We have an integrator who fits out operating theatres, and they want a remote-driven UV-C disinfection robot for one hospital: a lamp tower on a wheeled base. A cleaner drives it in by camera, stays outside, and lights the lamps. We'd build about 50 a year. It's a mid-priced product, so watch the cost, but not at the expense of the interlocks.

It has to give 25 mJ/cm² at 1 m, all round, in under 3 minutes. The lamps should shine directly from 450 mm to 900 mm above the floor, since that's where beds and trolleys are. Losing one lamp mustn't cost more than a tenth of the light, and cleaners must be able to change lamps without tools. It should run 2 hours on a charge. Keep it under 550 mm wide, 1.5 m tall and 40 kg, and let it turn on the spot. It should do at least 0.3 m/s, climb a 1:12 ramp and cross 6 mm door strips. It must stop at stair edges. Staff also need to be able to push it aside by hand.

If anyone moves in the room the lamps must go out, by two independent means, and stay out until someone restarts them. There must be an emergency stop at standing height, and pressing it must not rock the thing. I'd like it to pass the medical push test too: 15% of its own weight, sideways at the top. It gets wiped down with disinfectant every day, so runs of liquid mustn't reach the electrics. The integrator will want to trim the camera's heading by 5 degrees either way on site, and to get at the battery and fuses without stripping the machine.

**Design reasoning**

**How much light, and from how many tubes**

The dose sets the lamp power. 25 mJ/cm² in 3 minutes needs 140 µW/cm² at 1 m. A 6 W T5 germicidal tube gives about 1.7 W of UV-C, so eighteen give 30 W. Spread over a 1 m sphere (12.6 m²) that is 240 µW/cm². If I take off a fifth for what the tower swallows, 190 remains, and the dose takes 25,000 / 190 = 132 s.

Six long 30 W tubes would give more light with fewer holders. They are 895 mm long, though. With a 350 mm base, plates, neck, head and stop button the robot would stand about 1,575 mm tall, over the limit, and one dead tube in six costs 17% of the light. One in eighteen costs 6%. So I stack three tiers of six short tubes and turn the middle tier by 30 degrees, to fill the gaps between the tubes above and below.

A tube is 212.1 mm long and its two holders add 15.2, so the plates stand 228 mm apart on a 240 mm pitch. The glass is lit from about 380 to 1,050 mm above the floor, with a gap of about 48 mm at each of the two plates between tiers. A quarter turn in a G5 holder releases a tube.

Nearly a quarter of the light heads for the middle of the tower. Each tier therefore has a 165 mm core of polished aluminium, which throws it back out and hides three twin-lamp ballasts. Four 10 mm hexagon spacers carry each tier. The test push at the top is 49 N, about 12 N per spacer. Over half a spacer's length that is 1.4 N m, or about 15 MPa at the tapped end, and the overturning moment adds about 4 MPa.

**Wheels that stay on the floor**

To turn on the spot I put two driven wheels on the tower's axis, with castors ahead and behind. If all six were rigid, a 6 mm strip under the front castors would lift the axle by 3 mm and the foot of a 1:12 ramp by about 7 mm, and the drive would spin. Springing the castors instead would let the tower pitch. So the castors are rigid and the two drives trail on one sprung cradle, hinged 140 mm ahead of the axle. It swings 4 degrees, or 10 mm at the tyres, either way.

Two 60 N springs act 84 mm from the hinge, which puts 2 × 60 × 84 / 140 = 72 N on the tyres. The weight of cradle and drives brings that to about 115 N. The castors keep the other 209 N of an estimated 33 kg.

A 1:12 ramp asks for 324 × 0.083 = 27 N, or 0.84 N m per wheel. The geared motors are rated at 3 N m. Forward thrust acts 44 mm below the hinge and presses the tyres down a little more, so at a friction of 0.8 they slip at 115 × 0.8 / (1 − 0.8 × 44 / 140) = 123 N. That is 3.8 N m per wheel, under the motors' peak of 4.5, so a bigger motor would gain nothing. At 60 rpm a 125 mm tyre runs at 0.39 m/s. A spring brake on each motor holds 5 N m at the wheel.

The motor shaft carries no wheel load. Each axle runs in two 6001 bearings in a milled aluminium housing, behind a jaw coupling. If the robot stands on its tyres alone and skids sideways, one tyre sees 162 × 0.8 = 130 N at its tread. That is 8.1 N m over bearings 15 mm apart, or 540 N each. The weight, 5 mm outside the outer bearing, brings that one to about 760 N, against a static rating above 2 kN.

Optical switches look for stair edges, one beyond each castor pair, and one ahead of and one behind each tyre, 84 mm from the axle. Braking from forward travel eases the tyres a little, so on a slippery floor they hold back with 115 × 0.5 / (1 + 0.5 × 44 / 140) = 50 N. From 0.39 m/s that stops 33 kg in about 51 mm, plus 8 mm for a 20 ms reaction. Driving forward, the front castors touch down 62 mm behind their sensor, so only about 3 mm would be left. The controller therefore caps the speed at 0.32 m/s, which takes 34 + 6 = 40 mm. Just after a reversal the castors lead, and touch only 18 mm behind their sensor. Until they have swung round the cap is 0.15 m/s, which takes 7 + 3 = 10 mm.

**A tall tower on a narrow base**

The push test is a question of geometry. At 15% of the weight and 1,372 mm up, it needs tipping lines 0.15 × 1,372 = 206 mm out. My castors stand as far out as they can swivel inside the drum, and when they trail inward they touch at 150 mm. At the full 550 mm width they would reach about 182 mm and still fail. Ballast doesn't help, because the push grows with the weight. For now I keep the base at 486 mm, which passes more easily between beds, and report the shortfall.

The battery lies low, over the motors. The stop button sits in the middle of the head lid, 1,372 mm up, and is pressed downward. On the back of the head, 1,305 mm up, a push would unload the rear castors at about 209 × 150 / 1,305 = 24 N, with the wheels held after driving forward. The button trips at 20 N, but a struck one takes more.

**Power, and putting the lamps out**

The tubes take 108 W. Ballasts, inverter and electronics bring that to about 170 W. A 25.6 V, 20 Ah lithium iron phosphate pack holds 512 Wh, which is 3 hours when new and leaves room for ageing.

Six motion sensors sit round the head in two rings of three, 120 degrees apart. The contacts of each ring are in series with the coil of a relay of its own. On one shared loop, a sensor stuck closed would blind a third of the circle to both relays. One relay opens the inverter's remote line and the other drops the contactor that feeds the inverter. Each relay holds on through its own contact, so only a new start relights the lamps. The stop button cuts both contactors, both relays and the brakes' supply without software. The 230 V side has a 10 mA residual-current breaker and an earth tag on every plate, core and door.

Mains and signal trunks climb the core separately. The motor cables have a free bend for the cradle's swing.

**Shapes for fifty a year**

Moulds for a 466 mm drum wouldn't pay at this number. The drum is 3 mm ABS sheet, rolled hot and welded, and the base top is routed from ABS sheet. The cone, head, rear console and the hoods over the drum's air slots are printed in PA12 and painted. The chassis is laser-cut steel and square tube, welded in a jig; its pivot holes are finished in line, and then it is powder coated. Plates, shelf, deck and carriers are laser-cut aluminium. Tubes, ballasts, geared motors, castors, sensors and switchgear are bought.

O-rings seal the cone to the neck and the base top to the tower's foot. A rubber gasket seals the head lid, and silicone foam the core doors. The stop button's disc is bonded to the lid, and the button's own seal closes on it. The console's fan grille and the drum's air slots would let runs in, so each has a hood that is open below. The slots' hoods are open at their ends too, but reach about 12 mm past the slot, so a run that goes straight down misses it. The grille's lowest slot and half of the next lie below their hood's edge, and are sheltered only from above. The head clamps through curved slots that give the camera 8 degrees either way.

**Assembly and service**

The frame is welded first. Then come castors, cradle with both drives, wheel guards, battery tray and deck, and the wired shelf slides in from the side. The tower goes up tier by tier from plates tested on the bench, followed by cone and head. The drum drops over the finished tower onto four toes, and two band halves are screwed through it. The battery enters from the rear between the posts, which stand 135 mm apart for a 120 mm pack. Afterwards only the rear console comes off for the battery, its fuse and the fuse block. The ballasts come out through the core doors.

**Check against the brief**

The model that follows still lacks the changes named below, and can't be released without them.

- Width 486 mm, height 1,372 mm with the stop button on the lid: met.
- Mass 33 kg: an estimate, to be weighed.
- Dose in 132 s: an estimate, to be measured at several heights.
- Direct light from 380 to 1,050 mm: met, though level with the two middle plates it arrives only at a slant, from the tubes above and below.
- One dead tube costs 6% if its twin-lamp ballast keeps the partner lit, and 11% if not: to be tested with the ballast. If the partner goes out, another ballast is needed. On the side that faces the dead tube the loss is larger, as the core hides some of the others, so it has to be measured there too.
- Tubes change without tools: met.
- Two hours' running: met by calculation.
- Speed 0.32 m/s as capped, and turning on the spot: met.
- 1:12 ramp: torque is ample; grip on a wet floor is to be tested.
- 6 mm strips: missed from a standstill, otherwise to be tested. At 0.32 m/s the robot carries 1.7 J, and needs 0.7 J to lift a castor pair. From a standstill it needs about 90 N forward, so on a slippery floor it will stall. Backward the tyres grip with only 92 / 1.25 = 74 N even at a friction of 0.8, so there it needs a run-up. That must be long enough for the castors to swing round first, since at the 0.15 m/s allowed until then the robot carries only 0.4 J. To start against a strip either way it needs larger castor wheels or more of its weight on the tyres; the sizes have to be worked out.
- Stair edges: missed at a slant. At 30 degrees to the edge the nearer castor has just 62 − 55 × tan 30° = 30 mm of the 40 it needs on a slippery floor, so from 0.32 m/s it runs over the edge. Just after a reversal it is over the edge 55 × tan 30° − 18 = 14 mm before the sensor. Near stairs the robot must be driven slowly, and reversed only square to the edge. Each castor needs a floor sensor in line with it but out beyond its swing, since a leading wheel would hide the floor from a nearer one; the drum has no room there, so this comes with the longer base for the push test.
- Hand pushing: missed with a flat battery or the stop button pressed, otherwise to be tested. One position of the key frees the brakes, but the push must also turn the gearboxes backward. The brakes need current to release, so a flat battery locks the wheels, and so does the stop button until it is twisted free. Both brakes need a release lever that works from outside and springs back, so that nobody can leave them off. How its pull reaches brakes that swing with the cradle has to be worked out.
- Lamps out by two means, with a deliberate restart: met wherever the sensors see a movement, since each relay has its own loop of them. That they see all round isn't shown: three fields of 120 degrees leave strips about 2 × 91 × sin 60° = 158 mm wide between them, at the same bearings in both rings. Wider sensors, or a fourth in each ring, must close these. A motion sensor stuck closed leaves only the other loop to watch that third of the circle, and nothing shows it. Each therefore needs a regular walk test, with the one above or below it covered.
- Emergency stop: met. It is at standing height, and a downward press in the middle of the lid falls well inside the wheels, so it can't tip the tower.
- Push test: missed. It tips forward or backward at about 324 × 150 / 1,372 = 35 N against 49 N, and slightly sooner on some diagonals. Straight over a tyre it bears at most 324 × 194 / 1,372 = 46 N. It must be pushed by the base. Only the width is limited, so the castors must touch at least 56 mm further out at each end; how the sides and diagonals also get to 206 mm has to be worked out. It costs the round drum and room to turn. With castors touching 206 mm ahead of the axle and 250 mm behind, the foot of a ramp takes 206 × 250 / (12 × 456) = 9.4 mm of the cradle's 10, so that travel is to be checked.
- Wiping down: missed. The lower lamp holders' slots face up, into whatever runs down the tubes, so each needs a shroud that comes off by hand. How it closes round a tube that has to turn, and which material bears the UV-C, has to be worked out. The cores stand on the plates without a seal, and the slots for their keys open into the hollow plates, where the lamp leads run, so each core's foot needs a bead of silicone. The sonars' eyes and the charging socket are open to runs as well: the sonars must be of a sealed type, and the socket needs a cap. The 1 mm seam under the base top and the 0.8 mm gap behind the console's rim lead into the drum, and each needs a gasket. The gaskets and hoods elsewhere are to be tested, and so is the fan's flow past its hood.
- Camera trim of 8 degrees, and battery, main fuse and fuse block behind one hatch: met. The controller board has a 5 A fuse of its own further in; reaching it is to be tested.
- Cost: not costed.

design.py (build123d, millimetres) builds the pieces and their assembly, and ends with product, the parts list, where each made piece names the folder of its shop programs. Its other words: bodies: what moves as one, the first standing still; joins: how the copies of a body hold; joints: a tree, each at 0 in the pose drawn; holds_by: the pair that keeps a setting, or hand, or load; flexible: thin and springy; stops: copies that meet at the end of a range; rolls: how it runs on the floor; springs: their two ends; cables: drawn only; order: each copy with the way it comes from, and how far; show: about six seconds of the product at work; set: formed after fitting; along: threaded on before the wire is fixed; yearly: how many are made in a year; spec: the ratings, loads, sizes and flows of such a product; drives: what moves each axis. Part 1 of 4:

FILE: design.py
"""UV-C disinfection robot: three tiers of tubes and a sensor head on a round two-wheel base. The front is -y."""

import math

from build123d import *


# Bearings are degrees round the upright axis, from the front toward +x.

# Base covers
DRUM_R, DRUM_T = 233, 3
DRUM_Z, BASE_TOP = 28, 350
DRUM_SEAM = 140  # bearing of the welded seam
TOP_T, TOP_SKIN, SHOULDER_R = 12, 4, 8
TOP_RIM_R = 222  # the rim is centred on the deck
TOP_SCREW_R = 200
TOP_SEAM, COVER_PLAY = 1, 0.5  # the seam under the shoulder; play of a cover on what centres it
DRUM_TOP = BASE_TOP - SHOULDER_R - TOP_SEAM
BAND_Z, BAND_H, BAND_T, BAND_EDGE = 42, 32, 10, 4
BAND_GAP, BAND_SCREW_AT = 0.4, 60  # degrees between its two halves, and from the middle of each to its screws
BAND_SCREWS = [middle + side * BAND_SCREW_AT for middle in (0, 180) for side in (-1, 1)]
DRUM_HOLE_D = 6.6  # wide for the band's M4 screws, to take up the rolled shell's error
SLOT_Z, SLOT_H = 85, 8
SLOTS = ((0, 62), (90, 84), (270, 84))  # air slots: bearing, and angle between the end centres
HOOD_SECTION, HOOD_LAP = ((0, 7), (0, 12), (7, 9, 1), (7, -6), (5, -6), (5, 7)), 4  # out from the drum and up from the slot's middle; degrees past each end of the slot
SIDE_T, STEP_T = 3, 1.5
SIDE_OUTLINE = ((53, DRUM_TOP, 4), (53, 272, 30), (25, 250, 30), (17, 168, 120), (8, 108, 18))  # angle from its middle, height, corner radius
STEP_OUTLINE = ((53, DRUM_TOP, 4), (53, 262, 32), (32, 222, 50), (27, 102, 20))
PANEL_Z, PANEL_H, PANEL_TOP_W, PANEL_FOOT_W, PANEL_CORNER = 231, 182, 106, 139, 9
PANE_T, PANE_PLAY = 2, 0.4
BEZEL_W, BEZEL_T, BEZEL_FLOOR = 9, 4.5, 2
SONAR_Z, SONAR_EYES, SONAR_EYE_D, SONAR_EYE_L = 310, 26, 16, 12  # HC-SR04
SONAR_HOLES, EYE_LINK_W = ((-20.5, -8), (20.5, 8)), 4  # a slot in the dark panel links the eyes
SONAR_Y, SONAR_SEAT_W = 224, 54
SONAR_RELIEF = (14, 22, 4.5)  # in each seat, for the HC-SR04's crystal and its header's tails
SONAR_WINDOW = (14, 28)  # angle and height of the drum's opening

CONSOLE_Z, CONSOLE_W, CONSOLE_H, CONSOLE_T, CONSOLE_LAP = 217, 183, 214, 3, 11
CONSOLE_ANGLE, CONSOLE_PLAY = 48, 0.8
CONSOLE_SCREWS_Z = (130, 290)
REAR_SONAR_Z, DISPLAY_Z, KEY_Z, CHARGE_X, FAN_Z = 295, 240, 198, 48, 144
REAR_SONAR_SEAT, DISPLAY_WINDOW, DISPLAY_WINDOW_SINK = (54, 26, 4), (84, 37, 3), 1
KEY_TURN = 45  # from off: one way to run, the other to free the brakes for pushing
PANEL_HOLE, PANEL_NOTCH, CHARGE_HOLE = 22.3, (3.2, 12.95), 16.2  # IEC 60947-5-1, with its notch, and GX16
DISPLAY_HOLES, DISPLAY_FRAME = (75, 31), (71.3, 24.3, 7.6)  # 1602 module
FAN_SIZE, FAN_T, FAN_FLANGE, FAN_HOLES = 60, 25, 4, 50
GRILLE_SLOTS, GRILLE_PITCH, GRILLE_W = 9, 6, 4
GRILLE_HOOD_R, GRILLE_HOOD_OUT, GRILLE_HOOD_WALL, GRILLE_HOOD_DROP = 31, 22, 2, 18  # it passes between the fan's screws, and is open below

# Frame
FLOOR_Z, FLOOR_T, FLOOR_R = 26, 4, 220
FLOOR_TOP = FLOOR_Z + FLOOR_T
TAB_W, TAB_H, TAB_R = 20, 28, 229
TAB_TIP, TAB_TIP_ANGLE = 16, 30  # bent inward, to lead the drum on
TABS = (*BAND_SCREWS, 38, 142, 218, 322)  # the last four back the band against knocks
TOES, TOE_W, TOE_R, TOE_NOTCH = (49, 131, 229, 311), 14, 232, 3.8  # notches of this angle in the drum's edge seat and clock it on them
TOE_ROOT_R = 4
MOTOR_TIE_AT, TIE_HOLE_D = (70, 75), 5
TUBE, TUBE_WALL, TUBE_CORNER = 25, 1.5, 3
POST_X, POST_Y = 80, 172
RIVET_NUT_D, RIVET_NUT_HEAD_T = 6, 1  # M4, flat head
POST_FACE = POST_Y + TUBE / 2
CONSOLE_FACE = POST_FACE + RIVET_NUT_HEAD_T + CONSOLE_T
DECK_T, DECK_R = 4, TOP_RIM_R - COVER_PLAY
DECK_TOP = BASE_TOP - TOP_SKIN
FRAME_TOP = DECK_TOP - DECK_T
DECK_BOLT_Y, DECK_HOLE_D, HAND_HOLE_X, HAND_HOLE, SONAR_NOTCH = 100, 64, 180, (130, 46), (90, 90)
RAIL_SLEEVE_D, RAIL_SLEEVE_WALL, RAIL_SLEEVE_L, RAIL_HOLE_D = 12, 2.5, 25, 12.5

# Drives, with lengths outward along the axle from the gearbox's face
WHEEL_D, WHEEL_W, TRACK = 125, 32, 388
AXLE_Z = WHEEL_D / 2
GEARBOX_X = 132
MOTOR_D, GEARBOX_L, CAN_L, BRAKE_L, ENCODER_L = 42, 44, 60, 14, 12
MOTOR_PILOT, MOTOR_PCD, MOTOR_SHAFT_D, MOTOR_SHAFT_L = 25, 35, 8, 15
COUPLING_AT, COUPLING_D, COUPLING_HUB_L = 5, 20, 10
HOUSING_D, HOUSING_L, HOUSING_BODY_L = 48, 61, 42
HOUSING_FOOT_W, HOUSING_FOOT_H, HOUSING_DROP = 64, 20, 32  # its foot faces the front
HOUSING_WINDOW_D = 14  # shows the coupling as it meshes; the seat covers it
HOUSING_BOLTS = (48, 24)  # across and along
BEARING_ID, BEARING_OD, BEARING_W = 12, 28, 8  # 6001-2RS
SLEEVE_L, COLLAR_D, COLLAR_L, CAP_T = 7, 16, 8, 2
BEARINGS_AT = (HOUSING_L - 2 * BEARING_W - SLEEVE_L, HOUSING_L - BEARING_W)
AXLE_AT, AXLE_END_D = COUPLING_AT + 2 * COUPLING_HUB_L, 10
CIRCLIP_GROOVE_D, CIRCLIP_GROOVE_W, CIRCLIP_T = 11.5, 1.1, 1  # DIN 471 12 x 1
HUB_AT, HUB_L, HUB_BOSS_D, HUB_WEB = HOUSING_L + COLLAR_L, 18, 26, 9
RIM_D, RIM_WALL, HUB_HOLE_D, HUB_HOLE_R = 105, 5, 20, 31
KEY_W, KEY_L, KEY_SEAT, KEY_WAY = 4, 14, 2.5, 1.8  # DIN 6885 A
AXLE_L = HUB_AT + HUB_L - 0.5 - AXLE_AT
SEAT_PRESS, SEAT_PLAY = 0.01, 0.02
PIN_HOLE_D, SPRING_PIN_D, SPRING_PIN_L, SPRING_PIN_IN = 3.3, 3, 10, 7  # ISO 8752; it grips in the housing and slips into the seat
WHEEL_NOTCH_X, WHEEL_NOTCH_W = 126, 128  # open to the rim, so that a wheel comes off sideways
GUARD_T, GUARD_W, GUARD_CORNER, GUARD_LUG_L, GUARD_LUG_W = 1.5, 36, 18, 24, 16
GUARD_PATH = ((95, 0), (69, 0), (69, 78), (37, 112))  # half of it: out from the axle, up from the floor plate

# Cradle: both drives trail on one sprung frame, so that the tyres keep their grip on sills and ramps
SWING = 4  # degrees either way, 10 at the wheels
PIVOT_X, PIVOT_Y, PIVOT_Z, PIVOT_PLAY = 126, -140, 44, 0.5
PIVOT_LUG_T, PIVOT_LUG_L, EYE_R, ARM_T, ARM_LIP = 8, 36, 11, 6, 8
SHOULDER_D, SHOULDER_L, SHOULDER_THREAD_L = 8, 10, 11  # ISO 7379, M6
BUSH_D, BUSH_L, BUSH_FLANGE_D, BUSH_FLANGE_T = 10, 7.5, 15, 1
SEAT_T, BEAM_L, BEAM_W, BEAM_H, BEAM_WALL, BEAM_CORNER, BEAM_HOLE_D = 4, 340, 40, 20, 2, 4, 18
BEAM_Y = -HOUSING_DROP - SEAT_T - BEAM_W / 2
SPRING_X, SPRING_Z = 95, AXLE_Z + BEAM_H / 2
SPRING_D, SPRING_WIRE, SPRING_COILS, SPRING_L, SPRING_FREE = 28, 2.8, 5, 36, 45  # 60 N each: 115 N on the tyres, 67 N at full droop; the castors keep two thirds of the weight
STEM_D, STEM_COLLAR_D, STEM_THREAD_L, STEM_TIP_L = 12, 24, 22, 12
SPRING_CAP_D, SPRING_CAP_T, SPRING_NOSE_D = 32, 6, 21

# Castors: a rigid pair under the front posts and one under the rear ones, as far out as they can swivel inside the drum
CASTOR_X, CASTOR_NOTCH_Y, CASTOR_NOTCH_W, CASTOR_NOTCH_R = 55, 121, 210, 40
CASTOR_D, CASTOR_W, CASTOR_H, CASTOR_TRAIL, CASTOR_STEM_L = 50, 18, 70, 22, 15
BRIDGE_SPAN, BRIDGE_W, BRIDGE_T = 214, 36, 4
BRIDGE_TOP = CASTOR_H + BRIDGE_T

# Floor sensors look for stair edges: one beyond each pair of castors, and one ahead of and one behind each tyre
FLOOR_SENSOR_D, FLOOR_SENSOR_PITCH, FLOOR_SENSOR_L = 12, 1, 44
FLOOR_SENSOR_OUT, FLOOR_SENSOR_Z, SENSOR_TONGUE_W = 40, 40, 24
TYRE_SENSOR_Y, SENSOR_EAR_R = 84, 13  # the robot stops from full speed in under 60
SENSOR_CABLE_D, SENSOR_CABLE_Z = 3, 86

# Battery and equipment shelf
PILLAR_L, PILLAR_FLATS, PILLARS = 70, 10, (90, 200)
TRAY_Z, TRAY_T, TRAY_H, TRAY_PLAY, PAD_T = FLOOR_TOP + PILLAR_L, 2, 13, 1, 4
BATTERY = (120, 250, 130)  # its poles face the hatch, and it slides out there between the posts
BATTERY_Z, POLE_X, POLE_Z = TRAY_Z + TRAY_T + PAD_T, 35, 45
SHELF_TOP, SHELF_T, SHELF_BOLT_Y = 252, 3, 144
SHELF_W, SHELF_L, SHELF_END, SHELF_SIDE = 400, 312, 230, 206
LUG_W, LUG_L, LUG_T = 18, 28, 4
GROMMETS, GROMMET_HOLE = ((116, -130), (134, 108)), 30
INVERTER_AT, INVERTER_HOLES = (-153, -8), (70, 176)
CONTACTORS_AT, CONTACTOR_HOLES = ((-15, -125), (-55, -65)), 54  # the main one, and the lamps'
FUSES_AT, FUSES_HOLES = (65, 113), 82
BREAKER_AT, BREAKER_UP, BREAKER_HOLES = (-47, 75), 26, 60  # the middle of its box's back; it lies on its side, with the lever toward the hatch
BRACKET_W, BRACKET_H, BRACKET_FOOT, BRACKET_T, BRACKET_SCREW_Y = 76, 44, 22, 2, 14
RADIO_AT, RADIO_HOLES = (-45, 5), 42
EARTH_AT, FRAME_EARTH_AT = (-135, 125), (145, 110)
EAR_T = 2  # fixing ears of the boxed units
BOARD_T, STANDOFF_L = 1.6, 10  # a standoff is measured from the far face of its sheet
CONTROLLER_AT, CONTROLLER, CONTROLLER_HOLES, CONTROLLER_PROP = (95, -10), (120, 170), (110, 160), (-42, 6)  # the prop backs the long row of sockets
SOCKETS = {  # on the controller; no plug fits another's socket
    "right motor": (-31, -75), "power": (0, -75), "left motor": (29, -75),
    "contactors": (-52, -40), "sonar": (-52, -22), "inverter": (-52, -8), "radio": (-52, 7), "ring": (-52, 20), "head": (-52, 39), "stop": (-52, 59),
    "console": (-20, 77), "rear floor": (10, 77), "front floor": (36, 77),
}

# Tower
TIERS, TIER_PITCH, LAMPS, LAMP_R = 3, 240, 6, 125
PLATE_D, WEB_T, SKIN_T = 300, 10, 1
SKIN_R = PLATE_D / 2 - 0.5
PLATE_T = WEB_T + 2 * SKIN_T
TIER_H = TIER_PITCH - PLATE_T
PLATES_Z = [BASE_TOP + k * TIER_PITCH for k in range(TIERS + 1)]
WEB_RIM_R, SPOKE_W, WEB_HUB_RADII, SKIN_HOLE_D = 134, 16, (47, 38), 124
TRIM_T, TRIM_LAP = 1.5, 2  # guards the lamp leads from the edge of that hole
FOOT_RING_T = BASE_TOP + SKIN_T - DECK_TOP
FOOT_RING_D, FOOT_BOSS_D = 295.5, 28
FOOT_SEAL = (295, 4)  # O-ring between the foot ring and the base top, squeezed by a fifth and fitted with silicone grease
FOOT_LEAD_IN, FOOT_LEAD_ANGLE, FOOT_LEAD_R = 1.5, 20, 0.4  # the O-ring goes on over this cone and its rounded edges (ISO 3601-2)
CORE_D, CORE_T = 165, 1
CORE_KEY_W, CORE_KEY_L, CORE_KEY_BEARING = 8, 3, 90  # a tab in a slot of the skin turns the door to the back
GASKET_RADII, GASKET_T, GASKET_SQUEEZE = (88, 65), 3, 1
CORE_H = TIER_H - GASKET_T + GASKET_SQUEEZE
DOOR_ANGLE, DOOR_H, DOOR_Z, DOOR_CORNER = 120, 208, CORE_H / 2, 5  # a door in the back of each core; it passes between the holders
DOOR_T, DOOR_SEAL_T = 1.5, 1  # the door is stiff enough to be tumbled; its seal is drawn squeezed
DOORWAY_ANGLE, DOORWAY_H = 80, 198  # the three ballasts come out through it on their carrier
DOOR_SCREWS = [(side * 55, end * 80) for side in (-1, 1) for end in (-1, 1)]  # angle and height from the door's middle
CORE_STUD_BEARING, DOOR_STUD_ANGLE, STUD_Z = 110, 20, 200  # earth studs
SPACER_R, SPACER_FLATS, SPACER_TAP_L, SPACER_STUD_L, SPACER_STUD_IN = 75, 10, 18, 40, 14  # each tier is screwed to the one below
LAMP_D, LAMP_L, LAMP_CAP_L, PIN_GAP, PIN_D, PIN_L = 16, 212.1, 10, 4.75, 2.4, 7  # T5 with G5 caps
HOLDER_D, HOLDER_H, HOLDER_FOOT_T, HOLDER_SPIGOT_D, HOLDER_SPIGOT_L, HOLDER_SCREW_R = 19, 7.6, 3, 10, 7, 142  # G5 holders
CARRIER_W, CARRIER_H, CARRIER_T, CARRIER_FACE, CARRIER_TOE, CARRIER_SCREW_R = 93, 180, 2, 12, 10, 42  # it passes between the spacers
TONGUE_W, TONGUE_H = 10, 14  # the signal trunk runs behind the carrier and is tied to this
BALLAST, BALLAST_HOLES, BALLAST_Z, BALLAST_X = (100, 40, 26), 110, 118, 26
TERMINAL, TERMINAL_Z = (32, 16, 22), 44
LAMP_SOCKET, LAMP_SOCKET_Z = (66, 16, 22), 20  # takes a plug from the plate below and one from the plate above

# Cone, neck and head
DISC_Z, DISC_D, DISC_T = PLATES_Z[-1] + SKIN_T + WEB_T, 276, 3
DISC_TOP = DISC_Z + DISC_T
RING_WAY_AT, RING_WAY_D = (22.5, 57), 14  # bearing and radius of the way for the red ring's cable
CONE_R, CONE_TOP_R, CONE_H, CONE_LIP, CONE_WALL, CONE_SCREW_R = 149, 84, 42, 2, 3.5, 55
CONE_KEY, CONE_LEAD_IN = (8, 3, 7), 1  # a lug in its skirt enters a notch at the back of the top disc
LEDS, LED_ROWS = 20, ((116, 0, 0), (94, 9, 13))  # each row: radius, first bearing, length of its lenses' tails
LENS_D, LENS_L, LENS_FLANGE_D, LENS_FLANGE_T = 7.5, 14, 9.5, 1  # solid red light pipes, bonded into the cone
LENS_FOOT_Z = 14  # above the cone's rim: they end 1.6 over the surface-mounted lamps, so that nothing has to meet as the cone goes on
RING_RADII, RING_SCREW_R, RING_SOCKET = (84, 122), 105, (198, 90)
NECK_D, NECK_WALL, NECK_SCREW_R = 75, 8, 33.5
NECK_SEAL, NECK_GLAND = (75, 2.5), (2, 3.2, 1.5)  # O-ring between cone and neck; depth and width of its groove, and the lip above it
ANTENNA_BEARING, ANTENNA_Z, ANTENNA_STUD_D = 60, 1140, 8
STAY_D, STAY_R, STAYS = 6, 78, (60, 180, 300)  # bearings
STAY_SOCKET, STAY_SEAT, STAY_PLAY, AIM = 8, 2.5, 1, 8  # depth in the cone and in the head, end play; degrees that the head can be aimed
HEAD_Z, HEAD_D, HEAD_H, HEAD_WALL, HEAD_FLOOR, LID_T = 1175, 190, 170, 3, 4, 5
NECK_L = HEAD_Z - DISC_TOP
STAY_Z = DISC_Z + CONE_H - STAY_SOCKET
STAY_L = HEAD_Z + STAY_SEAT - STAY_PLAY - STAY_Z
LID_SCREW_R, LID_SEAL_T = 86, 1
WINDOW_Z, WINDOW_W, WINDOW_H, WINDOW_CORNER, WINDOW_LEDGE = 79, 128, 100, 15, 6
PIRS, PIR_ROWS, PIR_SEAT_R, PIR_SEAT_D, PIR_WALL = (60, 180, 300), (73, 117), 91, 37, 4  # bearings, and the heights of two rings; each ring is a loop of its own
STOP_HOLE, STOP_SEAT_D, STOP_DISC_D, STOP_DISC_T, STOP_HEAD_H = 16.2, 32, 45, 0.5, 27  # the emergency stop is in the middle of the lid, which is thinned only at its seat
HEIGHT = HEAD_Z + HEAD_H + STOP_DISC_T + STOP_HEAD_H
MAST_W, MAST_RIB = 46, (3, 20, 46)
HEAD_VENT_R, HEAD_VENT_W, HEAD_VENT_ANGLE, HEAD_VENTS = 87, 4, 20, range(105, 270, 30)  # bearings
MAST_Y, MAST_T, CAMERA_Z, PILOT_Z, CAMERA_HOLES = 56, 6, 70, 101, ((-15, -15), (15, 15))
HEAD_PAD_H, TRANSMITTER_AT, HEAD_TERMINAL_AT = 6, (-38, 33), (48, 25)

# Cut edges that a hand meets are tumbled; the plates' skins and the floor plate are too large for that, and get this chamfer
EDGE_BREAK = 0.3

# Metric coarse threads: pitch and clearance hole
PITCH = {3: 0.5, 4: 0.7, 5: 0.8, 6: 1, 8: 1.25, 10: 1.5, 12: 1.75}
CLEAR = {3: 3.4, 4: 4.5, 5: 5.5, 6: 6.6, 8: 8.4, 10: 10.5, 12: 12.5}
PILOT = {2.2: 1.7, 2.9: 2.3}  # for tapping screws
CLINCH = {3: (4.2, 6.3, 1.5), 4: (5.4, 7.9, 2), 5: (6.4, 8.7, 2), 6: (8.7, 11, 4)}  # self-clinching nuts: hole, body and its height
STANDOFF_D = 4.2  # self-clinching, M3
CSK_D = {3: 6.72, 4: 8.96}  # ISO 10642

UP = (Align.CENTER, Align.CENTER, Align.MIN)
DOWN = (Align.CENTER, Align.CENTER, Align.MAX)
FLIP = Rot(180, 0, 0)


def around(bearing, radius, z):
    """A place on an upright cylinder, with z pointing outward and y up."""
    return Rot(0, 0, bearing) * Pos(0, -radius, z) * Rot(90, 0, 0)


def spot(bearing, radius):
    return radius * math.sin(math.radians(bearing)), -radius * math.cos(math.radians(bearing))


def circle_of(radius, count, first=0):
    return [spot(first + k * 360 / count, radius) for k in range(count)]


def corners(across, along, centre=(0, 0)):
    return [(centre[0] + i * across / 2, centre[1] + j * along / 2) for j in (-1, 1) for i in (-1, 1)]


def pair(centre, apart):
    return [(centre[0] + i * apart / 2, centre[1]) for i in (-1, 1)]


def holes(d, places):
    """Round holes in the open sketch."""
    with Locations(*places):
        Circle(d / 2, mode=Mode.SUBTRACT)


def arc_slot(radius, bearing, angle, width):
    """A curved slot in the open sketch."""
    SlotArc(CenterArc((0, 0), radius, bearing - 90 - angle / 2, angle, mode=Mode.PRIVATE), width)


def drilled(d, depth):
    """A blind hole with its 118 degree point, down from the current places."""
    Cylinder(d / 2, depth, align=DOWN, mode=Mode.SUBTRACT)
    with Locations((0, 0, -depth)):
        Cone(0, d / 2, d / 2 / math.tan(math.radians(59)), align=DOWN, mode=Mode.SUBTRACT)


def tapped(d, depth):
    """A blind tapped hole, drilled three pitches deeper."""
    Cylinder(d / 2, depth, align=DOWN, mode=Mode.SUBTRACT)
    drilled(d - PITCH[d], depth + 3 * PITCH[d])


def countersunk(d, depth):
    CounterSinkHole(CLEAR[d] / 2, CSK_D[d] / 2, depth, counter_sink_angle=90)


def section(points, plane=Plane.XZ):
    """A sketch of straight sides; a third number rounds that corner."""
    with BuildSketch(plane) as sketch:
        Polygon(*[p[:2] for p in points], align=None)
        for x, y, radius in (p for p in points if len(p) > 2):
            fillet(sketch.vertices().sort_by_distance((x, y, 0))[0], radius)
    return sketch.sketch


def mirrored(half):
    return [*half, *[(-p[0], *p[1:]) for p in reversed(half)]]


def folded(path, t, plane=Plane.XZ):
    """The section of a bent sheet that lies left of the path, with an inside radius of one thickness."""
    ways = [(Vector(b) - Vector(a)).normalized() for a, b in zip(path, path[1:])]
    near, far = [], []
    for point, before, after in zip(path, [ways[0], *ways], [*ways, ways[-1]]):
        other = Vector(point) + Vector(0, 0, 1).cross(before + after) * (t / (1 + before.dot(after)))
        turn = before.cross(after).Z
        radii = ((), ()) if abs(turn) < 1e-6 else ((2 * t,), (t,)) if turn > 0 else ((t,), (2 * t,))
        near.append((*point, *radii[0]))
        far.append((other.X, other.Y, *radii[1]))
    return section(near + far[::-1], plane)


def curved(flat, inner, outer, neutral):
    """A flat outline laid round the upright axis at the neutral radius, facing -y, with edges square to the sheet."""
    shares = [k / 8 for k in range(9)]

    def projected(depth):
        return Wire([Edge.make_spline([Vector(depth * math.tan(p.X / neutral), -depth, p.Y) for p in edge.positions(shares)], parameters=shares)
                     for edge in flat.face().outer_wire().edges()])

    with BuildPart() as sheet:
        with Locations(Rot(0, 0, 90)):
            Cylinder(outer, 2 * flat.bounding_box().diagonal)
            Cylinder(inner, 2 * flat.bounding_box().diagonal, mode=Mode.SUBTRACT)
        add(Solid.make_loft([projected(inner / 2), projected(outer + 5)], ruled=True), mode=Mode.INTERSECT)
    return sheet.part


# ---------------------------------------------------------------- frame

CASTORS = corners(2 * CASTOR_X, 2 * POST_Y)
TYRE_SENSORS = corners(TRACK, 2 * TYRE_SENSOR_Y)
GUARD_HOLES = corners(TRACK - 2 * GUARD_LUG_L, 2 * GUARD_PATH[0][0] - GUARD_LUG_W)
PILLAR_HOLES = corners(*PILLARS)
SHELF_BOLTS = corners(2 * POST_X, 2 * SHELF_BOLT_Y)
DECK_BOLTS = corners(2 * POST_X, 2 * DECK_BOLT_Y)
SPACERS = circle_of(SPACER_R, 4, 45)
TOP_SCREWS = circle_of(TOP_SCREW_R, 4, 45)
TAB_PATH = [(FLOOR_R - 5, 0), (TAB_R, 0), (TAB_R, TAB_H), (TAB_R - TAB_TIP * math.sin(math.radians(TAB_TIP_ANGLE)), TAB_H + TAB_TIP * math.cos(math.radians(TAB_TIP_ANGLE)))]
BRIDGE_PATH = [(-BRIDGE_SPAN / 2, FLOOR_TOP - CASTOR_H), (-BRIDGE_SPAN / 2, 0), (BRIDGE_SPAN / 2, 0), (BRIDGE_SPAN / 2, FLOOR_TOP - CASTOR_H)]
MOTOR_TIE, TRUNK_TIE, SENSOR_TIE = (12.4, 10.5), (11.4, 13), (17.8, 14.6)  # the bundles, with the plate, the tongue and the pillar that they are tied to
TIE_W, TIE_T = 3.6, 1.2


def floor_outline():
    with BuildSketch() as flat:
        Circle(FLOOR_R)
        with Locations(*[Rot(0, 0, bearing) for bearing in TOES]):
            RectangleRounded(TOE_W, TOE_R, 2, align=(Align.CENTER, Align.MAX))
        fillet([root for bearing in TOES for root in flat.vertices().sort_by_distance((*spot(bearing, FLOOR_R), 0))[:2]], TOE_ROOT_R)
        with Locations(*TYRE_SENSORS):
            Circle(SENSOR_EAR_R)
        with PolarLocations(WHEEL_NOTCH_X, 2):
            RectangleRounded(FLOOR_R, WHEEL_NOTCH_W, 5, align=(Align.MIN, Align.CENTER), mode=Mode.SUBTRACT)
        with PolarLocations(CASTOR_NOTCH_Y, 2, 90):
            RectangleRounded(FLOOR_R, CASTOR_NOTCH_W, CASTOR_NOTCH_R, align=(Align.MIN, Align.CENTER), mode=Mode.SUBTRACT)
        holes(CLEAR[6], PILLAR_HOLES)
        with Locations(MOTOR_TIE_AT):
            with GridLocations(0, MOTOR_TIE[0] + TIE_T, 1, 2):
                Circle(TIE_HOLE_D / 2, mode=Mode.SUBTRACT)
    return flat.sketch


def make_floor_plate():
    """Between the tabs, both edges of its outline are to be broken by EDGE_BREAK, which is not modelled."""
    with BuildPart() as plate:
        extrude(floor_outline(), FLOOR_T)
        for bearing in TABS:
            side = Plane.XZ.rotated((0, 0, bearing - 90))
            extrude(folded(TAB_PATH, FLOOR_T, side), TAB_W / 2, both=True)
        with Locations(*[around(bearing, TAB_R, BAND_Z - FLOOR_Z) for bearing in BAND_SCREWS]):
            Hole(4 / 2, 2 * FLOOR_T)
        with Locations(*GUARD_HOLES, FRAME_EARTH_AT):
            Hole(4 / 2)
        with Locations(*TYRE_SENSORS):
            Hole(FLOOR_SENSOR_D / 2)
    return plate.part


def make_shelf_lug():
    """Its welded end lies on y = 0."""
    with BuildPart() as lug:
        with BuildSketch() as flat:
            Rectangle(LUG_W, LUG_L, align=(Align.CENTER, Align.MIN))
            fillet(flat.vertices().group_by(Axis.Y)[-1], 4)
            holes(CLEAR[6], [(0, POST_Y - TUBE / 2 - SHELF_BOLT_Y)])  # wide for its M5 screw, to take up the weldment's error
        extrude(amount=LUG_T)
    return lug.part


def square_tube(plane):
    with BuildSketch(plane) as tube:
        RectangleRounded(TUBE, TUBE, TUBE_CORNER)
        RectangleRounded(TUBE - 2 * TUBE_WALL, TUBE - 2 * TUBE_WALL, TUBE_CORNER - TUBE_WALL, mode=Mode.SUBTRACT)
    return tube.sketch


def make_post():
    length = FRAME_TOP - BRIDGE_TOP
    with BuildPart() as post:
        extrude(square_tube(Plane.XY), length)
        split(bisect_by=Plane((0, 0, length - TUBE / 2), z_dir=(0, 1, 1)), keep=Keep.BOTTOM)
        with Locations(*[around(0, TUBE / 2, z - BRIDGE_TOP) for z in CONSOLE_SCREWS_Z]):
            Hole(RIVET_NUT_D / 2, 2 * TUBE_WALL)
    return post.part


def make_rail():
    with BuildPart() as rail:
        extrude(square_tube(Plane.XZ), POST_Y + TUBE / 2, both=True)
        for end in (-1, 1):
            split(bisect_by=Plane((0, end * POST_Y, 0), z_dir=(0, end, -1)), keep=Keep.BOTTOM)
        with GridLocations(0, 2 * DECK_BOLT_Y, 1, 2):
            Hole(CLEAR[6] / 2)
            Cylinder(RAIL_HOLE_D / 2, TUBE, align=DOWN, mode=Mode.SUBTRACT)
    return rail.part


def make_rail_sleeve():
    """It bears on the rail's upper wall, so that a deck bolt can't crush the tube."""
    with BuildPart() as sleeve:
        Cylinder(RAIL_SLEEVE_D / 2, RAIL_SLEEVE_L, align=UP)
        Hole(RAIL_SLEEVE_D / 2 - RAIL_SLEEVE_WALL)
    return sleeve.part


def bridge_seat():
    """The flat between its bends, with a tongue toward -y for the floor sensor."""
    with BuildSketch() as flat:
        Rectangle(BRIDGE_SPAN - 2 * BRIDGE_T, BRIDGE_W)
        with Locations((0, -FLOOR_SENSOR_OUT / 2)):
            SlotCenterToCenter(FLOOR_SENSOR_OUT, SENSOR_TONGUE_W, rotation=90)
    return flat.sketch


def make_castor_bridge():
    with BuildPart() as bridge:
        extrude(folded(BRIDGE_PATH, BRIDGE_T), BRIDGE_W / 2, both=True)
        extrude(bridge_seat(), BRIDGE_T)
        with Locations(*pair((0, 0), 2 * CASTOR_X)):
            Hole(CLEAR[10] / 2)
        with Locations((0, -FLOOR_SENSOR_OUT)):
            Hole(CLEAR[FLOOR_SENSOR_D] / 2)
    return bridge.part


def make_deck():
    with BuildPart() as deck:
        with BuildSketch():
            Circle(DECK_R)
            with Locations((0, -DECK_R)):
                RectangleRounded(*SONAR_NOTCH, 5, mode=Mode.SUBTRACT)  # the sonar passes through it, and is plugged in through it
            Circle(DECK_HOLE_D / 2, mode=Mode.SUBTRACT)
            with GridLocations(2 * HAND_HOLE_X, 0, 2, 1):
                SlotOverall(*HAND_HOLE, rotation=90, mode=Mode.SUBTRACT)
            holes(CLEAR[6], DECK_BOLTS)
            holes(CLINCH[6][0], SPACERS)
            holes(CLINCH[4][0], TOP_SCREWS)
        extrude(amount=DECK_T)
    return deck.part


# ---------------------------------------------------------------- drives

MOTOR_SCREWS = circle_of(MOTOR_PCD / 2, 4, 45)
HOUSING_TAP_L, AXLE_TAP_L, LEAD_IN = 14, 13, 0.5
SCREW_WAY_D, SCREW_WAY_L = 5.5, 31  # the motor's half of each screw hole is wider, so that the two drills meet


def housing_outline():
    """A flat foot with shoulders that slope up to the round body."""
    r, corner = HOUSING_D / 2, Vector(HOUSING_FOOT_W / 2, HOUSING_FOOT_H - HOUSING_DROP)
    tangent = (corner.normalized() * r).rotate(Axis.Z, math.degrees(math.acos(r / corner.length)))
    with BuildSketch() as outline:
        Polygon(*mirrored([(corner.X, -HOUSING_DROP), (corner.X, corner.Y), (tangent.X, tangent.Y)]), align=None)
        Circle(r)
    return outline.sketch


def make_drive_housing():
    with BuildPart() as housing:
        extrude(housing_outline(), HOUSING_BODY_L)
        Cylinder(HOUSING_D / 2, HOUSING_L, rotation=(0, 0, -90), align=UP)
        pilot, seat = MOTOR_PILOT / 2, BEARING_OD / 2
        revolve(section([(0, 0), (pilot + LEAD_IN, 0), (pilot, LEAD_IN), (pilot, BEARINGS_AT[0]), (seat, BEARINGS_AT[0]),
                         (seat, HOUSING_L - LEAD_IN), (seat + LEAD_IN, HOUSING_L), (0, HOUSING_L)]), mode=Mode.SUBTRACT)
        with Locations(*MOTOR_SCREWS):
            Hole(CLEAR[4] / 2)
            with Locations(FLIP):
                drilled(SCREW_WAY_D, SCREW_WAY_L)
        with Locations(around(0, HOUSING_DROP, HOUSING_BODY_L / 2)):
            with GridLocations(*HOUSING_BOLTS, 2, 2):
                tapped(6, HOUSING_TAP_L)
            with GridLocations(HOUSING_BOLTS[0], 0, 2, 1):
                drilled(SPRING_PIN_D, SPRING_PIN_IN)
            Hole(HOUSING_WINDOW_D / 2, HOUSING_DROP)
    return housing.part


def axle_profile():
    """Radius and length from the coupling's end."""
    end, seat, wheel = (AXLE_END_D - SEAT_PLAY) / 2, (BEARING_ID + SEAT_PRESS) / 2, (BEARING_ID - SEAT_PLAY) / 2
    collar, hub = HOUSING_L - AXLE_AT, HUB_AT - AXLE_AT
    return [(end - LEAD_IN, 0), (end, LEAD_IN), (end, COUPLING_HUB_L), (seat - LEAD_IN, COUPLING_HUB_L), (seat, COUPLING_HUB_L + LEAD_IN),
            (seat, collar), (COLLAR_D / 2, collar), (COLLAR_D / 2, hub), (wheel, hub), (wheel, AXLE_L - LEAD_IN), (wheel - LEAD_IN, AXLE_L)]


KEY_AT = HUB_AT + HUB_L / 2
FLAT_DEPTH, FLAT_L = 1, 9


def make_axle():
    with BuildPart() as axle:
        revolve(section([(0, 0), *axle_profile(), (0, AXLE_L)]))
        with Locations((0, 0, BEARINGS_AT[0] - AXLE_AT)):
            Cylinder(COLLAR_D / 2, CIRCLIP_GROOVE_W, align=DOWN, mode=Mode.SUBTRACT)
            Cylinder(CIRCLIP_GROOVE_D / 2, CIRCLIP_GROOVE_W, align=DOWN)
        with Locations((0, AXLE_END_D - FLAT_DEPTH, 0)):
            Box(AXLE_END_D, AXLE_END_D, FLAT_L, align=UP, mode=Mode.SUBTRACT)
        with BuildSketch(Plane(around(180, BEARING_ID / 2 - KEY_SEAT, KEY_AT - AXLE_AT))):
            SlotOverall(KEY_L, KEY_W, rotation=90)
        extrude(amount=KEY_W, mode=Mode.SUBTRACT)
        with Locations((0, 0, AXLE_L)):
            tapped(5, AXLE_TAP_L)
    return axle.part


SLEEVE_BORE = BEARING_ID + 0.2


def make_bearing_sleeve():
    with BuildPart() as sleeve:
        Cylinder(COLLAR_D / 2, SLEEVE_L, align=UP)
        Hole(SLEEVE_BORE / 2)
    return sleeve.part


def make_bearing_cap():
    with BuildPart() as cap:
        with BuildSketch():
            Circle(HOUSING_D / 2)
            Circle(MOTOR_PILOT / 2, mode=Mode.SUBTRACT)
            holes(CLEAR[4], MOTOR_SCREWS)
        extrude(amount=CAP_T)
    return cap.part


def wheel_hub_profile():
    """Radius and length from the face that bears on the axle's collar, from the bore round the outside."""
    bore, rim, back = BEARING_ID / 2, RIM_D / 2, HUB_WEB - WHEEL_W
    return [(bore, HUB_L), (HUB_BOSS_D / 2 - LEAD_IN, HUB_L), (HUB_BOSS_D / 2, HUB_L - LEAD_IN), (HUB_BOSS_D / 2, HUB_WEB), (rim, HUB_WEB),
            (rim, back), (rim - RIM_WALL, back), (rim - RIM_WALL, 0), (bore + LEAD_IN, 0), (bore, LEAD_IN)]


HUB_HOLES = circle_of(HUB_HOLE_R, 6)


def make_wheel_hub():
    with BuildPart() as hub:
        revolve(section(wheel_hub_profile()))
        Box(BEARING_ID / 2 + KEY_WAY, KEY_W, HUB_L, align=(Align.MIN, Align.CENTER, Align.MIN), mode=Mode.SUBTRACT)
        with Locations(*HUB_HOLES):
            Hole(HUB_HOLE_D / 2)
    return hub.part


TYRE_EDGE = 5


def make_tyre():
    with BuildPart() as tyre:
        Cylinder(WHEEL_D / 2, WHEEL_W)
        fillet(tyre.edges().filter_by(GeomType.CIRCLE), TYRE_EDGE)
        Hole(RIM_D / 2)
    return tyre.part


def guard_path():
    return mirrored(GUARD_PATH)[::-1]


def guard_plan(length):
    """Its outline between tips that lie this far apart. A floor sensor stands in each foot, and the lugs for its screws point inboard, to +y."""
    lugs, sensors = length - GUARD_LUG_W, length - 2 * (GUARD_PATH[0][0] - TYRE_SENSOR_Y)
    with BuildSketch() as plan:
        Rectangle(length, GUARD_W)
        fillet(plan.vertices().group_by(Axis.Y)[0], GUARD_CORNER)
        with Locations(*pair((0, GUARD_LUG_L / 2), lugs)):
            SlotCenterToCenter(GUARD_LUG_L, GUARD_LUG_W, rotation=90)
        holes(CLEAR[4], pair((0, GUARD_LUG_L), lugs))
        holes(CLEAR[FLOOR_SENSOR_D], pair((0, 0), sensors))
    return plan.sketch


def make_wheel_guard():
    with BuildPart() as guard:
        extrude(folded(guard_path(), GUARD_T), GUARD_W, both=True)
        extrude(guard_plan(2 * GUARD_PATH[0][0]), WHEEL_D, mode=Mode.INTERSECT)
    return guard.part


# ---------------------------------------------------------------- cradle

def swung(z, y, angle):
    """The height, above y, of the cradle's face that lies level at z, when the cradle is swung up by the angle."""
    return PIVOT_Z + (z - PIVOT_Z) / math.cos(math.radians(angle)) + (y - PIVOT_Y) * math.tan(math.radians(angle))


SPRING_PLACES = pair((0, BEAM_Y), 2 * SPRING_X)
SEAT_BOLTS, SEAT_PINS = corners(*HOUSING_BOLTS), pair((0, 0), HOUSING_BOLTS[0])
DROOP_STOP_Z = swung(AXLE_Z - BEAM_H / 2, BEAM_Y + STEM_COLLAR_D / 2, -SWING)
BUMP_STOP_Z = swung(SPRING_Z, BEAM_Y + SPRING_NOSE_D / 2 - LEAD_IN, SWING)
SPRING_CAP_TOP = SPRING_Z + SPRING_L + SPRING_CAP_T
STEM_L = SPRING_CAP_TOP + STEM_TIP_L - FLOOR_TOP


def make_cradle_beam():
    with BuildPart() as beam:
        with BuildSketch(Plane.YZ):
            RectangleRounded(BEAM_W, BEAM_H, BEAM_CORNER)
            RectangleRounded(BEAM_W - 2 * BEAM_WALL, BEAM_H - 2 * BEAM_WALL, BEAM_CORNER - BEAM_WALL, mode=Mode.SUBTRACT)
        extrude(amount=BEAM_L / 2, both=True)
        with GridLocations(2 * SPRING_X, 0, 2, 1):
            Hole(BEAM_HOLE_D / 2)
    return beam.part


def seat_outline():
    with BuildSketch() as flat:
        RectangleRounded(HOUSING_FOOT_W, HOUSING_BODY_L, 3)
        holes(CLEAR[6], SEAT_BOLTS)
    return flat.sketch


def make_drive_seat():
    with BuildPart() as seat:
        extrude(seat_outline(), SEAT_T)
        with Locations(*SEAT_PINS):
            Hole(PIN_HOLE_D / 2)
    return seat.part


def arm_outline():
    """From the pivot to a notch that takes the beam's front and underside."""
    middle, under = BEAM_Y - PIVOT_Y, AXLE_Z - BEAM_H / 2 - PIVOT_Z
    front, top = middle - BEAM_W / 2, under + BEAM_H - BEAM_CORNER
    with BuildSketch() as flat:
        Polygon((0, -EYE_R), (middle, under - ARM_LIP), (middle, under), (front, under), (front, top), (0, EYE_R), align=None)
        Circle(EYE_R)
    return flat.sketch


def make_cradle_arm():
    with BuildPart() as arm:
        extrude(arm_outline(), ARM_T)
        Hole(BUSH_D / 2)
    return arm.part


def pivot_lug_outline():
    foot = FLOOR_TOP - PIVOT_Z
    with BuildSketch() as flat:
        Polygon(*mirrored([(PIVOT_LUG_L / 2, foot), (EYE_R, 0)]), align=None)
        Circle(EYE_R)
    return flat.sketch


def make_pivot_lug():
    with BuildPart() as lug:
        extrude(pivot_lug_outline(), PIVOT_LUG_T)
        Hole(6 / 2)
    return lug.part


def stem_profile():
    """Radius and height from the floor plate. The collar is the cradle's lower stop, and the shoulder carries the cap."""
    collar, shoulder = DROOP_STOP_Z - FLOOR_TOP, BUMP_STOP_Z - FLOOR_TOP
    return [(STEM_COLLAR_D / 2, 0), (STEM_COLLAR_D / 2, collar), (STEM_D / 2, collar), (STEM_D / 2, shoulder - LEAD_IN), (STEM_D / 2 - LEAD_IN, shoulder),
            (8 / 2, shoulder), (8 / 2, STEM_L - 1), (8 / 2 - 1, STEM_L)]


def make_spring_stem():
    with BuildPart() as stem:
        revolve(section([(0, 0), *stem_profile(), (0, STEM_L)]))
    return stem.part


def spring_cap_profile():
    """Radius and height from the spring's seat. The nose guides the spring, and is the cradle's upper stop."""
    nose, r, bore = BUMP_STOP_Z - SPRING_Z - SPRING_L, SPRING_NOSE_D / 2, CLEAR[8] / 2
    return [(bore, nose), (r - LEAD_IN, nose), (r, nose + LEAD_IN), (r, 0), (SPRING_CAP_D / 2, 0), (SPRING_CAP_D / 2, SPRING_CAP_T), (bore, SPRING_CAP_T)]


def make_spring_cap():
    with BuildPart() as cap:
        revolve(section(spring_cap_profile()))
    return cap.part


def make_cradle_spring():
    with BuildPart() as spring:
        Cylinder(SPRING_D / 2, SPRING_L, align=UP)
        Hole(SPRING_D / 2 - SPRING_WIRE)
    return spring.part


# ---------------------------------------------------------------- battery tray and shelf

TRAY = (BATTERY[0] + 2 * (TRAY_PLAY + TRAY_T), BATTERY[1] + 2 * (TRAY_PLAY + TRAY_T))
TRAY_CORNER = 8  # each lip stops this short of the corner
BRACKET_PATH = [(-BRACKET_FOOT, 0), (0, 0), (0, BRACKET_H)]
BRACKET_SCREWS, BRACKET_NUTS = pair((0, -BRACKET_SCREW_Y), BREAKER_HOLES), pair((0, BREAKER_UP), BREAKER_HOLES)
SHELF_M4 = [*corners(*INVERTER_HOLES, INVERTER_AT), *[p for centre in CONTACTORS_AT for p in pair(centre, CONTACTOR_HOLES)], *pair(FUSES_AT, FUSES_HOLES),
            *[(BREAKER_AT[0] + x, BREAKER_AT[1] + y) for x, y in BRACKET_SCREWS]]
CONTROLLER_POSTS = [*corners(*CONTROLLER_HOLES), CONTROLLER_PROP]
CONTROLLER_SCREWS, RADIO_SCREWS = [(CONTROLLER_AT[0] + x, CONTROLLER_AT[1] + y) for x, y in CONTROLLER_POSTS], pair(RADIO_AT, RADIO_HOLES)


def tray_path(span):
    return [(-span / 2, TRAY_H), (-span / 2, 0), (span / 2, 0), (span / 2, TRAY_H)]


def make_battery_tray():
    with BuildPart() as tray:
        for plane, span, width in ((Plane.XZ, *TRAY), (Plane.YZ, *TRAY[::-1])):
            extrude(folded(tray_path(span), TRAY_T, plane), width / 2 - TRAY_CORNER, both=True)
        with GridLocations(*PILLARS, 2, 2):
            Hole(CLEAR[6] / 2)
    return tray.part


def make_battery_pad():
    with BuildPart() as pad:
        with BuildSketch():
            RectangleRounded(TRAY[0] - 2 * TRAY_CORNER, TRAY[1] - 2 * TRAY_CORNER, 5)
            holes(14, corners(*PILLARS))
        extrude(amount=PAD_T)
    return pad.part


def make_shelf():
    with BuildPart() as shelf:
        with BuildSketch():
            add(section(mirrored([(SHELF_END / 2, -SHELF_L / 2, 10), (SHELF_W / 2, -SHELF_SIDE / 2, 10), (SHELF_W / 2, SHELF_SIDE / 2, 10), (SHELF_END / 2, SHELF_L / 2, 10)]), Plane.XY))
            holes(GROMMET_HOLE, GROMMETS)
            holes(CLINCH[5][0], SHELF_BOLTS)
            holes(CLINCH[4][0], [*SHELF_M4, EARTH_AT])
            holes(CLINCH[3][0], RADIO_SCREWS)
            holes(STANDOFF_D, CONTROLLER_SCREWS)
        extrude(amount=SHELF_T)
    return shelf.part


def make_breaker_bracket():
    """The breaker's box is screwed to its face y = 0."""
    with BuildPart() as bracket:
        extrude(folded(BRACKET_PATH, BRACKET_T, Plane.YZ), BRACKET_W / 2, both=True)
        with Locations(*BRACKET_SCREWS):
            Hole(CLEAR[4] / 2)
        with Locations(Plane.XZ):
            with Locations(*BRACKET_NUTS):
                Hole(CLINCH[4][0] / 2)
    return bracket.part


def make_controller():
    with BuildPart() as board:
        with BuildSketch():
            Rectangle(*CONTROLLER)
            holes(3.2, CONTROLLER_POSTS)
        extrude(amount=BOARD_T)
    return board.part


# ---------------------------------------------------------------- base covers

DRUM_OPENINGS = ((0, SONAR_WINDOW[0], SONAR_Z, SONAR_WINDOW[1]), (180, CONSOLE_ANGLE, CONSOLE_Z, CONSOLE_H + 4),  # bearing, angle, centre height, height
                 *[(bearing, TOE_NOTCH, DRUM_Z, 2 * (FLOOR_TOP - DRUM_Z)) for bearing in TOES])


def make_drum():
    """Rolled ABS sheet; its heights are measured from the floor."""
    with BuildPart() as drum:
        with Locations(Pos(0, 0, DRUM_Z) * Rot(0, 0, DRUM_SEAM - 90)):
            Cylinder(DRUM_R, DRUM_TOP - DRUM_Z, align=UP)
            Hole(DRUM_R - DRUM_T)
        for bearing, angle, z, height in (*DRUM_OPENINGS, *[(*slot, SLOT_Z, SLOT_H) for slot in SLOTS]):
            with BuildSketch(Plane.XZ.rotated((0, 0, bearing - angle / 2 - 90))):
                with Locations((DRUM_R, z)):
                    Rectangle(4 * DRUM_T, height)
            revolve(revolution_arc=angle, mode=Mode.SUBTRACT)
        with Locations(*[around(bearing + end * angle / 2, DRUM_R, SLOT_Z) for bearing, angle in SLOTS for end in (-1, 1)]):
            Hole(SLOT_H / 2, 2 * DRUM_T)
        with Locations(*[around(bearing, DRUM_R, BAND_Z) for bearing in BAND_SCREWS]):
            Hole(DRUM_HOLE_D / 2, 2 * DRUM_T)
    return drum.part


def make_band():
    """One half of it, facing -y."""
    with BuildPart() as band:
        with BuildSketch(Plane.XZ.rotated((0, 0, 180 + BAND_GAP / 2))):
            with Locations((DRUM_R + BAND_T / 2, 0)):
                RectangleRounded(BAND_T, BAND_H, BAND_EDGE)
        revolve(revolution_arc=180 - BAND_GAP)
        with Locations(*[around(bearing, DRUM_R + BAND_T, 0) for bearing in BAND_SCREWS[:2]]):
            countersunk(4, 2 * BAND_T)
    return band.part


TOP_HOLE_R, TOP_SPIGOT_R = PLATE_D / 2 + 2 * COVER_PLAY, DRUM_R - DRUM_T - COVER_PLAY
TOP_LEAD_IN, TOP_LEAD_ANGLE = 1, 30  # this cone squeezes the foot seal as the top goes on
TOP_LEAD_L = TOP_LEAD_IN / math.tan(math.radians(TOP_LEAD_ANGLE))

def make_base_top():
    """It lifts off over the tower, so that the drum can follow it."""
    with BuildPart() as top:
        revolve(section([(TOP_HOLE_R, 0), (TOP_HOLE_R, TOP_LEAD_L - TOP_SKIN), (TOP_HOLE_R + TOP_LEAD_IN, -TOP_SKIN), (TOP_RIM_R, -TOP_SKIN), (TOP_RIM_R, -TOP_T), (TOP_SPIGOT_R, -TOP_T),
                         (TOP_SPIGOT_R, -SHOULDER_R), (DRUM_R, -SHOULDER_R), (DRUM_R, 0)]))
        fillet(top.edges().filter_by(GeomType.CIRCLE).group_by(Axis.Z)[-1].sort_by(SortBy.RADIUS)[-1], SHOULDER_R - 0.01)
        with Locations(*TOP_SCREWS):
            countersunk(4, TOP_T)
    return top.part


def make_slot_hood(angle):
    """It sheds what runs down the drum; drawn facing -y, with heights from the floor."""
    arc = angle + 2 * HOOD_LAP
    with BuildPart() as hood:
        revolve(section([(DRUM_R + x, SLOT_Z + z, *corner) for x, z, *corner in HOOD_SECTION], Plane.XZ.rotated((0, 0, -90 - arc / 2))), revolution_arc=arc)
    return hood.part


STEP_R, SIDE_R = DRUM_R + STEP_T, DRUM_R + STEP_T + SIDE_T


def flank_outline(half, neutral):
    """The flat of a panel on the drum's flank, with its top edge on y = 0."""
    return section(mirrored([(math.radians(angle) * neutral, z - DRUM_TOP, corner) for angle, z, corner in half]), Plane.XY)


def make_side_step():
    neutral = STEP_R - STEP_T / 2
    return curved(flank_outline(STEP_OUTLINE, neutral), DRUM_R, STEP_R, neutral)


def make_side_panel():
    neutral = SIDE_R - SIDE_T / 2
    return curved(flank_outline(SIDE_OUTLINE, neutral), STEP_R, SIDE_R, neutral)


PANEL_R = DRUM_R + BEZEL_FLOOR
EYES = pair((0, SONAR_Z - PANEL_Z), SONAR_EYES)
EYE_HOLE_D, PANE_HOLE_D = SONAR_EYE_D + 0.8, SONAR_EYE_D + 1.4


def panel_outline(more=0):
    return section(mirrored([(PANEL_FOOT_W / 2 + more, -PANEL_H / 2 - more, PANEL_CORNER + more), (PANEL_TOP_W / 2 + more, PANEL_H / 2 + more, PANEL_CORNER + more)]), Plane.XY)


def make_front_bezel():
    neutral = PANEL_R + PANE_T / 2
    with BuildPart() as bezel:
        add(curved(panel_outline(BEZEL_W), DRUM_R, DRUM_R + BEZEL_T, neutral))
        add(curved(panel_outline(PANE_PLAY), PANEL_R, PANEL_R + BEZEL_T, neutral), mode=Mode.SUBTRACT)
        with Locations(around(0, SONAR_Y, SONAR_Z - PANEL_Z)):
            Box(SONAR_SEAT_W, SONAR_WINDOW[1] - 2 * COVER_PLAY, DRUM_R - SONAR_Y, align=UP)  # pilot in the drum's opening, and the sonar's seat
            Box(*SONAR_RELIEF, align=UP, mode=Mode.SUBTRACT)
            with GridLocations(SONAR_EYES, 0, 2, 1):
                Hole(EYE_HOLE_D / 2)
            with Locations(*SONAR_HOLES):
                Hole(PILOT[2.2] / 2, 7)
    return bezel.part


def make_dark_panel():
    with BuildPart() as panel:
        add(curved(panel_outline(), PANEL_R, PANEL_R + PANE_T, PANEL_R + PANE_T / 2))
        with Locations(*[around(math.degrees(x / PANEL_R), PANEL_R, z) for x, z in EYES]):
            Hole(PANE_HOLE_D / 2, 2 * PANE_T)
        with Locations(around(0, PANEL_R, SONAR_Z - PANEL_Z)):
            Box(SONAR_EYES, EYE_LINK_W, 4 * PANE_T, mode=Mode.SUBTRACT)
    return panel.part


CONSOLE_BACK = CONSOLE_FACE - CONSOLE_T
DISPLAY_SEAT = CONSOLE_FACE - DISPLAY_WINDOW_SINK - COVER_PLAY - DISPLAY_FRAME[2]
REAR_SONAR_Y = CONSOLE_BACK - REAR_SONAR_SEAT[2]
CONSOLE_SCREWS = [(x, z) for z in CONSOLE_SCREWS_Z for x in (-POST_X, POST_X)]


def make_console():
    """A recessed hatch; drawn facing -y, with heights from the floor."""
    face = Plane.XZ.offset(CONSOLE_FACE)
    with BuildPart() as console:
        with BuildSketch(Plane.XZ.offset(CONSOLE_BACK)):
            with Locations((0, CONSOLE_Z)):
                RectangleRounded(CONSOLE_W, CONSOLE_H, 10)
        extrude(amount=DRUM_R)
        Cylinder(DRUM_R + 2, BASE_TOP, align=UP, mode=Mode.INTERSECT)
        with BuildSketch() as rim:
            RectangleRounded(CONSOLE_W + 2 * CONSOLE_LAP + 6, CONSOLE_H + 2 * CONSOLE_LAP, 14)
        with Locations((0, 0, CONSOLE_Z)):
            add(curved(rim.sketch, DRUM_R + CONSOLE_PLAY, DRUM_R + CONSOLE_PLAY + CONSOLE_T, DRUM_R))
        with BuildSketch(face):
            with Locations((0, CONSOLE_Z)):
                RectangleRounded(CONSOLE_W - 2 * CONSOLE_T, CONSOLE_H - 2 * CONSOLE_T, 7)
        extrude(amount=DRUM_R, mode=Mode.SUBTRACT)
        with Locations(around(0, DISPLAY_SEAT, DISPLAY_Z)):
            with GridLocations(*DISPLAY_HOLES, 2, 2):
                Cylinder(3, CONSOLE_BACK - DISPLAY_SEAT, align=UP)
                Hole(PILOT[2.2] / 2, 6)
        with Locations(around(0, REAR_SONAR_Y, REAR_SONAR_Z)):
            Box(*REAR_SONAR_SEAT, align=UP)
            Box(*SONAR_RELIEF, align=UP, mode=Mode.SUBTRACT)
            with GridLocations(SONAR_EYES, 0, 2, 1):
                Hole(EYE_HOLE_D / 2)
            with Locations(*SONAR_HOLES):
                Hole(PILOT[2.2] / 2, 5.5)
        with BuildSketch(face):
            with Locations((0, DISPLAY_Z)):
                RectangleRounded(*[size + more * PANE_PLAY for size, more in zip(DISPLAY_WINDOW, (2, 2, 1))])
        extrude(amount=-DISPLAY_WINDOW_SINK, mode=Mode.SUBTRACT)
        with BuildSketch(face):
            with Locations(*CONSOLE_SCREWS):
                Circle(CLEAR[4] / 2)
            with Locations((0, KEY_Z)):
                Circle(PANEL_HOLE / 2)
                Rectangle(*PANEL_NOTCH, align=(Align.CENTER, Align.MIN))
            with Locations((-CHARGE_X, KEY_Z)):
                Circle(CHARGE_HOLE / 2)
            with Locations((0, DISPLAY_Z)):
                Rectangle(DISPLAY_FRAME[0] + 2 * COVER_PLAY, DISPLAY_FRAME[1] + 2 * COVER_PLAY)
            with Locations((0, FAN_Z)):
                with GridLocations(FAN_HOLES, FAN_HOLES, 2, 2):
                    Circle(CLEAR[4] / 2)
            for y in ((k - GRILLE_SLOTS // 2) * GRILLE_PITCH for k in range(GRILLE_SLOTS)):
                with Locations((0, FAN_Z + y)):
                    SlotOverall(2 * math.sqrt((FAN_SIZE / 2 - 2) ** 2 - y**2), GRILLE_W)
        extrude(amount=-CONSOLE_T, mode=Mode.SUBTRACT)
        for inset, mode in ((0, Mode.ADD), (GRILLE_HOOD_WALL, Mode.SUBTRACT)):  # the grille's hood
            r = GRILLE_HOOD_R - inset
            with BuildSketch(face):
                with Locations((0, FAN_Z)):
                    Circle(r)
                    Rectangle(2 * r, r, align=(Align.CENTER, Align.MAX))
                with Locations((0, FAN_Z - GRILLE_HOOD_DROP)):
                    Rectangle(3 * r, r, align=(Align.CENTER, Align.MAX), mode=Mode.SUBTRACT)
            extrude(amount=GRILLE_HOOD_OUT - inset, mode=mode)
    return console.part


def make_display_window():
    with BuildPart() as window:
        with BuildSketch():
            RectangleRounded(*DISPLAY_WINDOW)
        extrude(amount=PANE_T)
    return window.part


# ---------------------------------------------------------------- tower

HOLDER_SCREWS = circle_of(HOLDER_SCREW_R, 2 * LAMPS)
CARRIER_SCREWS = [spot(bearing, CARRIER_SCREW_R) for bearing in (90, 180, 270)]  # the rear one is for the earth


def spoked_rim(outside, from_r):
    """A rim and four spokes, in the open sketch."""
    Circle(outside / 2)
    Circle(WEB_RIM_R, mode=Mode.SUBTRACT)
    with PolarLocations(from_r, 4, 45):
        Rectangle(WEB_RIM_R + 4 - from_r, SPOKE_W, align=(Align.MIN, Align.CENTER))


def spoke_corners(flat):
    return [v for v in flat.vertices() if abs(abs(abs(v.X) - abs(v.Y)) - SPOKE_W / math.sqrt(2)) < 0.01]


def web_outline():
    """The lamp leads run out between its spokes; the hub joins the spokes, so that the tower doesn't sway."""
    with BuildSketch() as flat:
        spoked_rim(PLATE_D, CARRIER_SCREW_R)
        Circle(WEB_HUB_RADII[0])
        Circle(WEB_HUB_RADII[1], mode=Mode.SUBTRACT)
        fillet(spoke_corners(flat), 5)
    return flat.sketch


def foot_ring_outline():
    with BuildSketch() as flat:
        spoked_rim(FOOT_RING_D, SPACER_R)
        with Locations(*SPACERS):
            Circle(FOOT_BOSS_D / 2)
        fillet(spoke_corners(flat), 5)
        holes(CLEAR[6], SPACERS)
    return flat.sketch
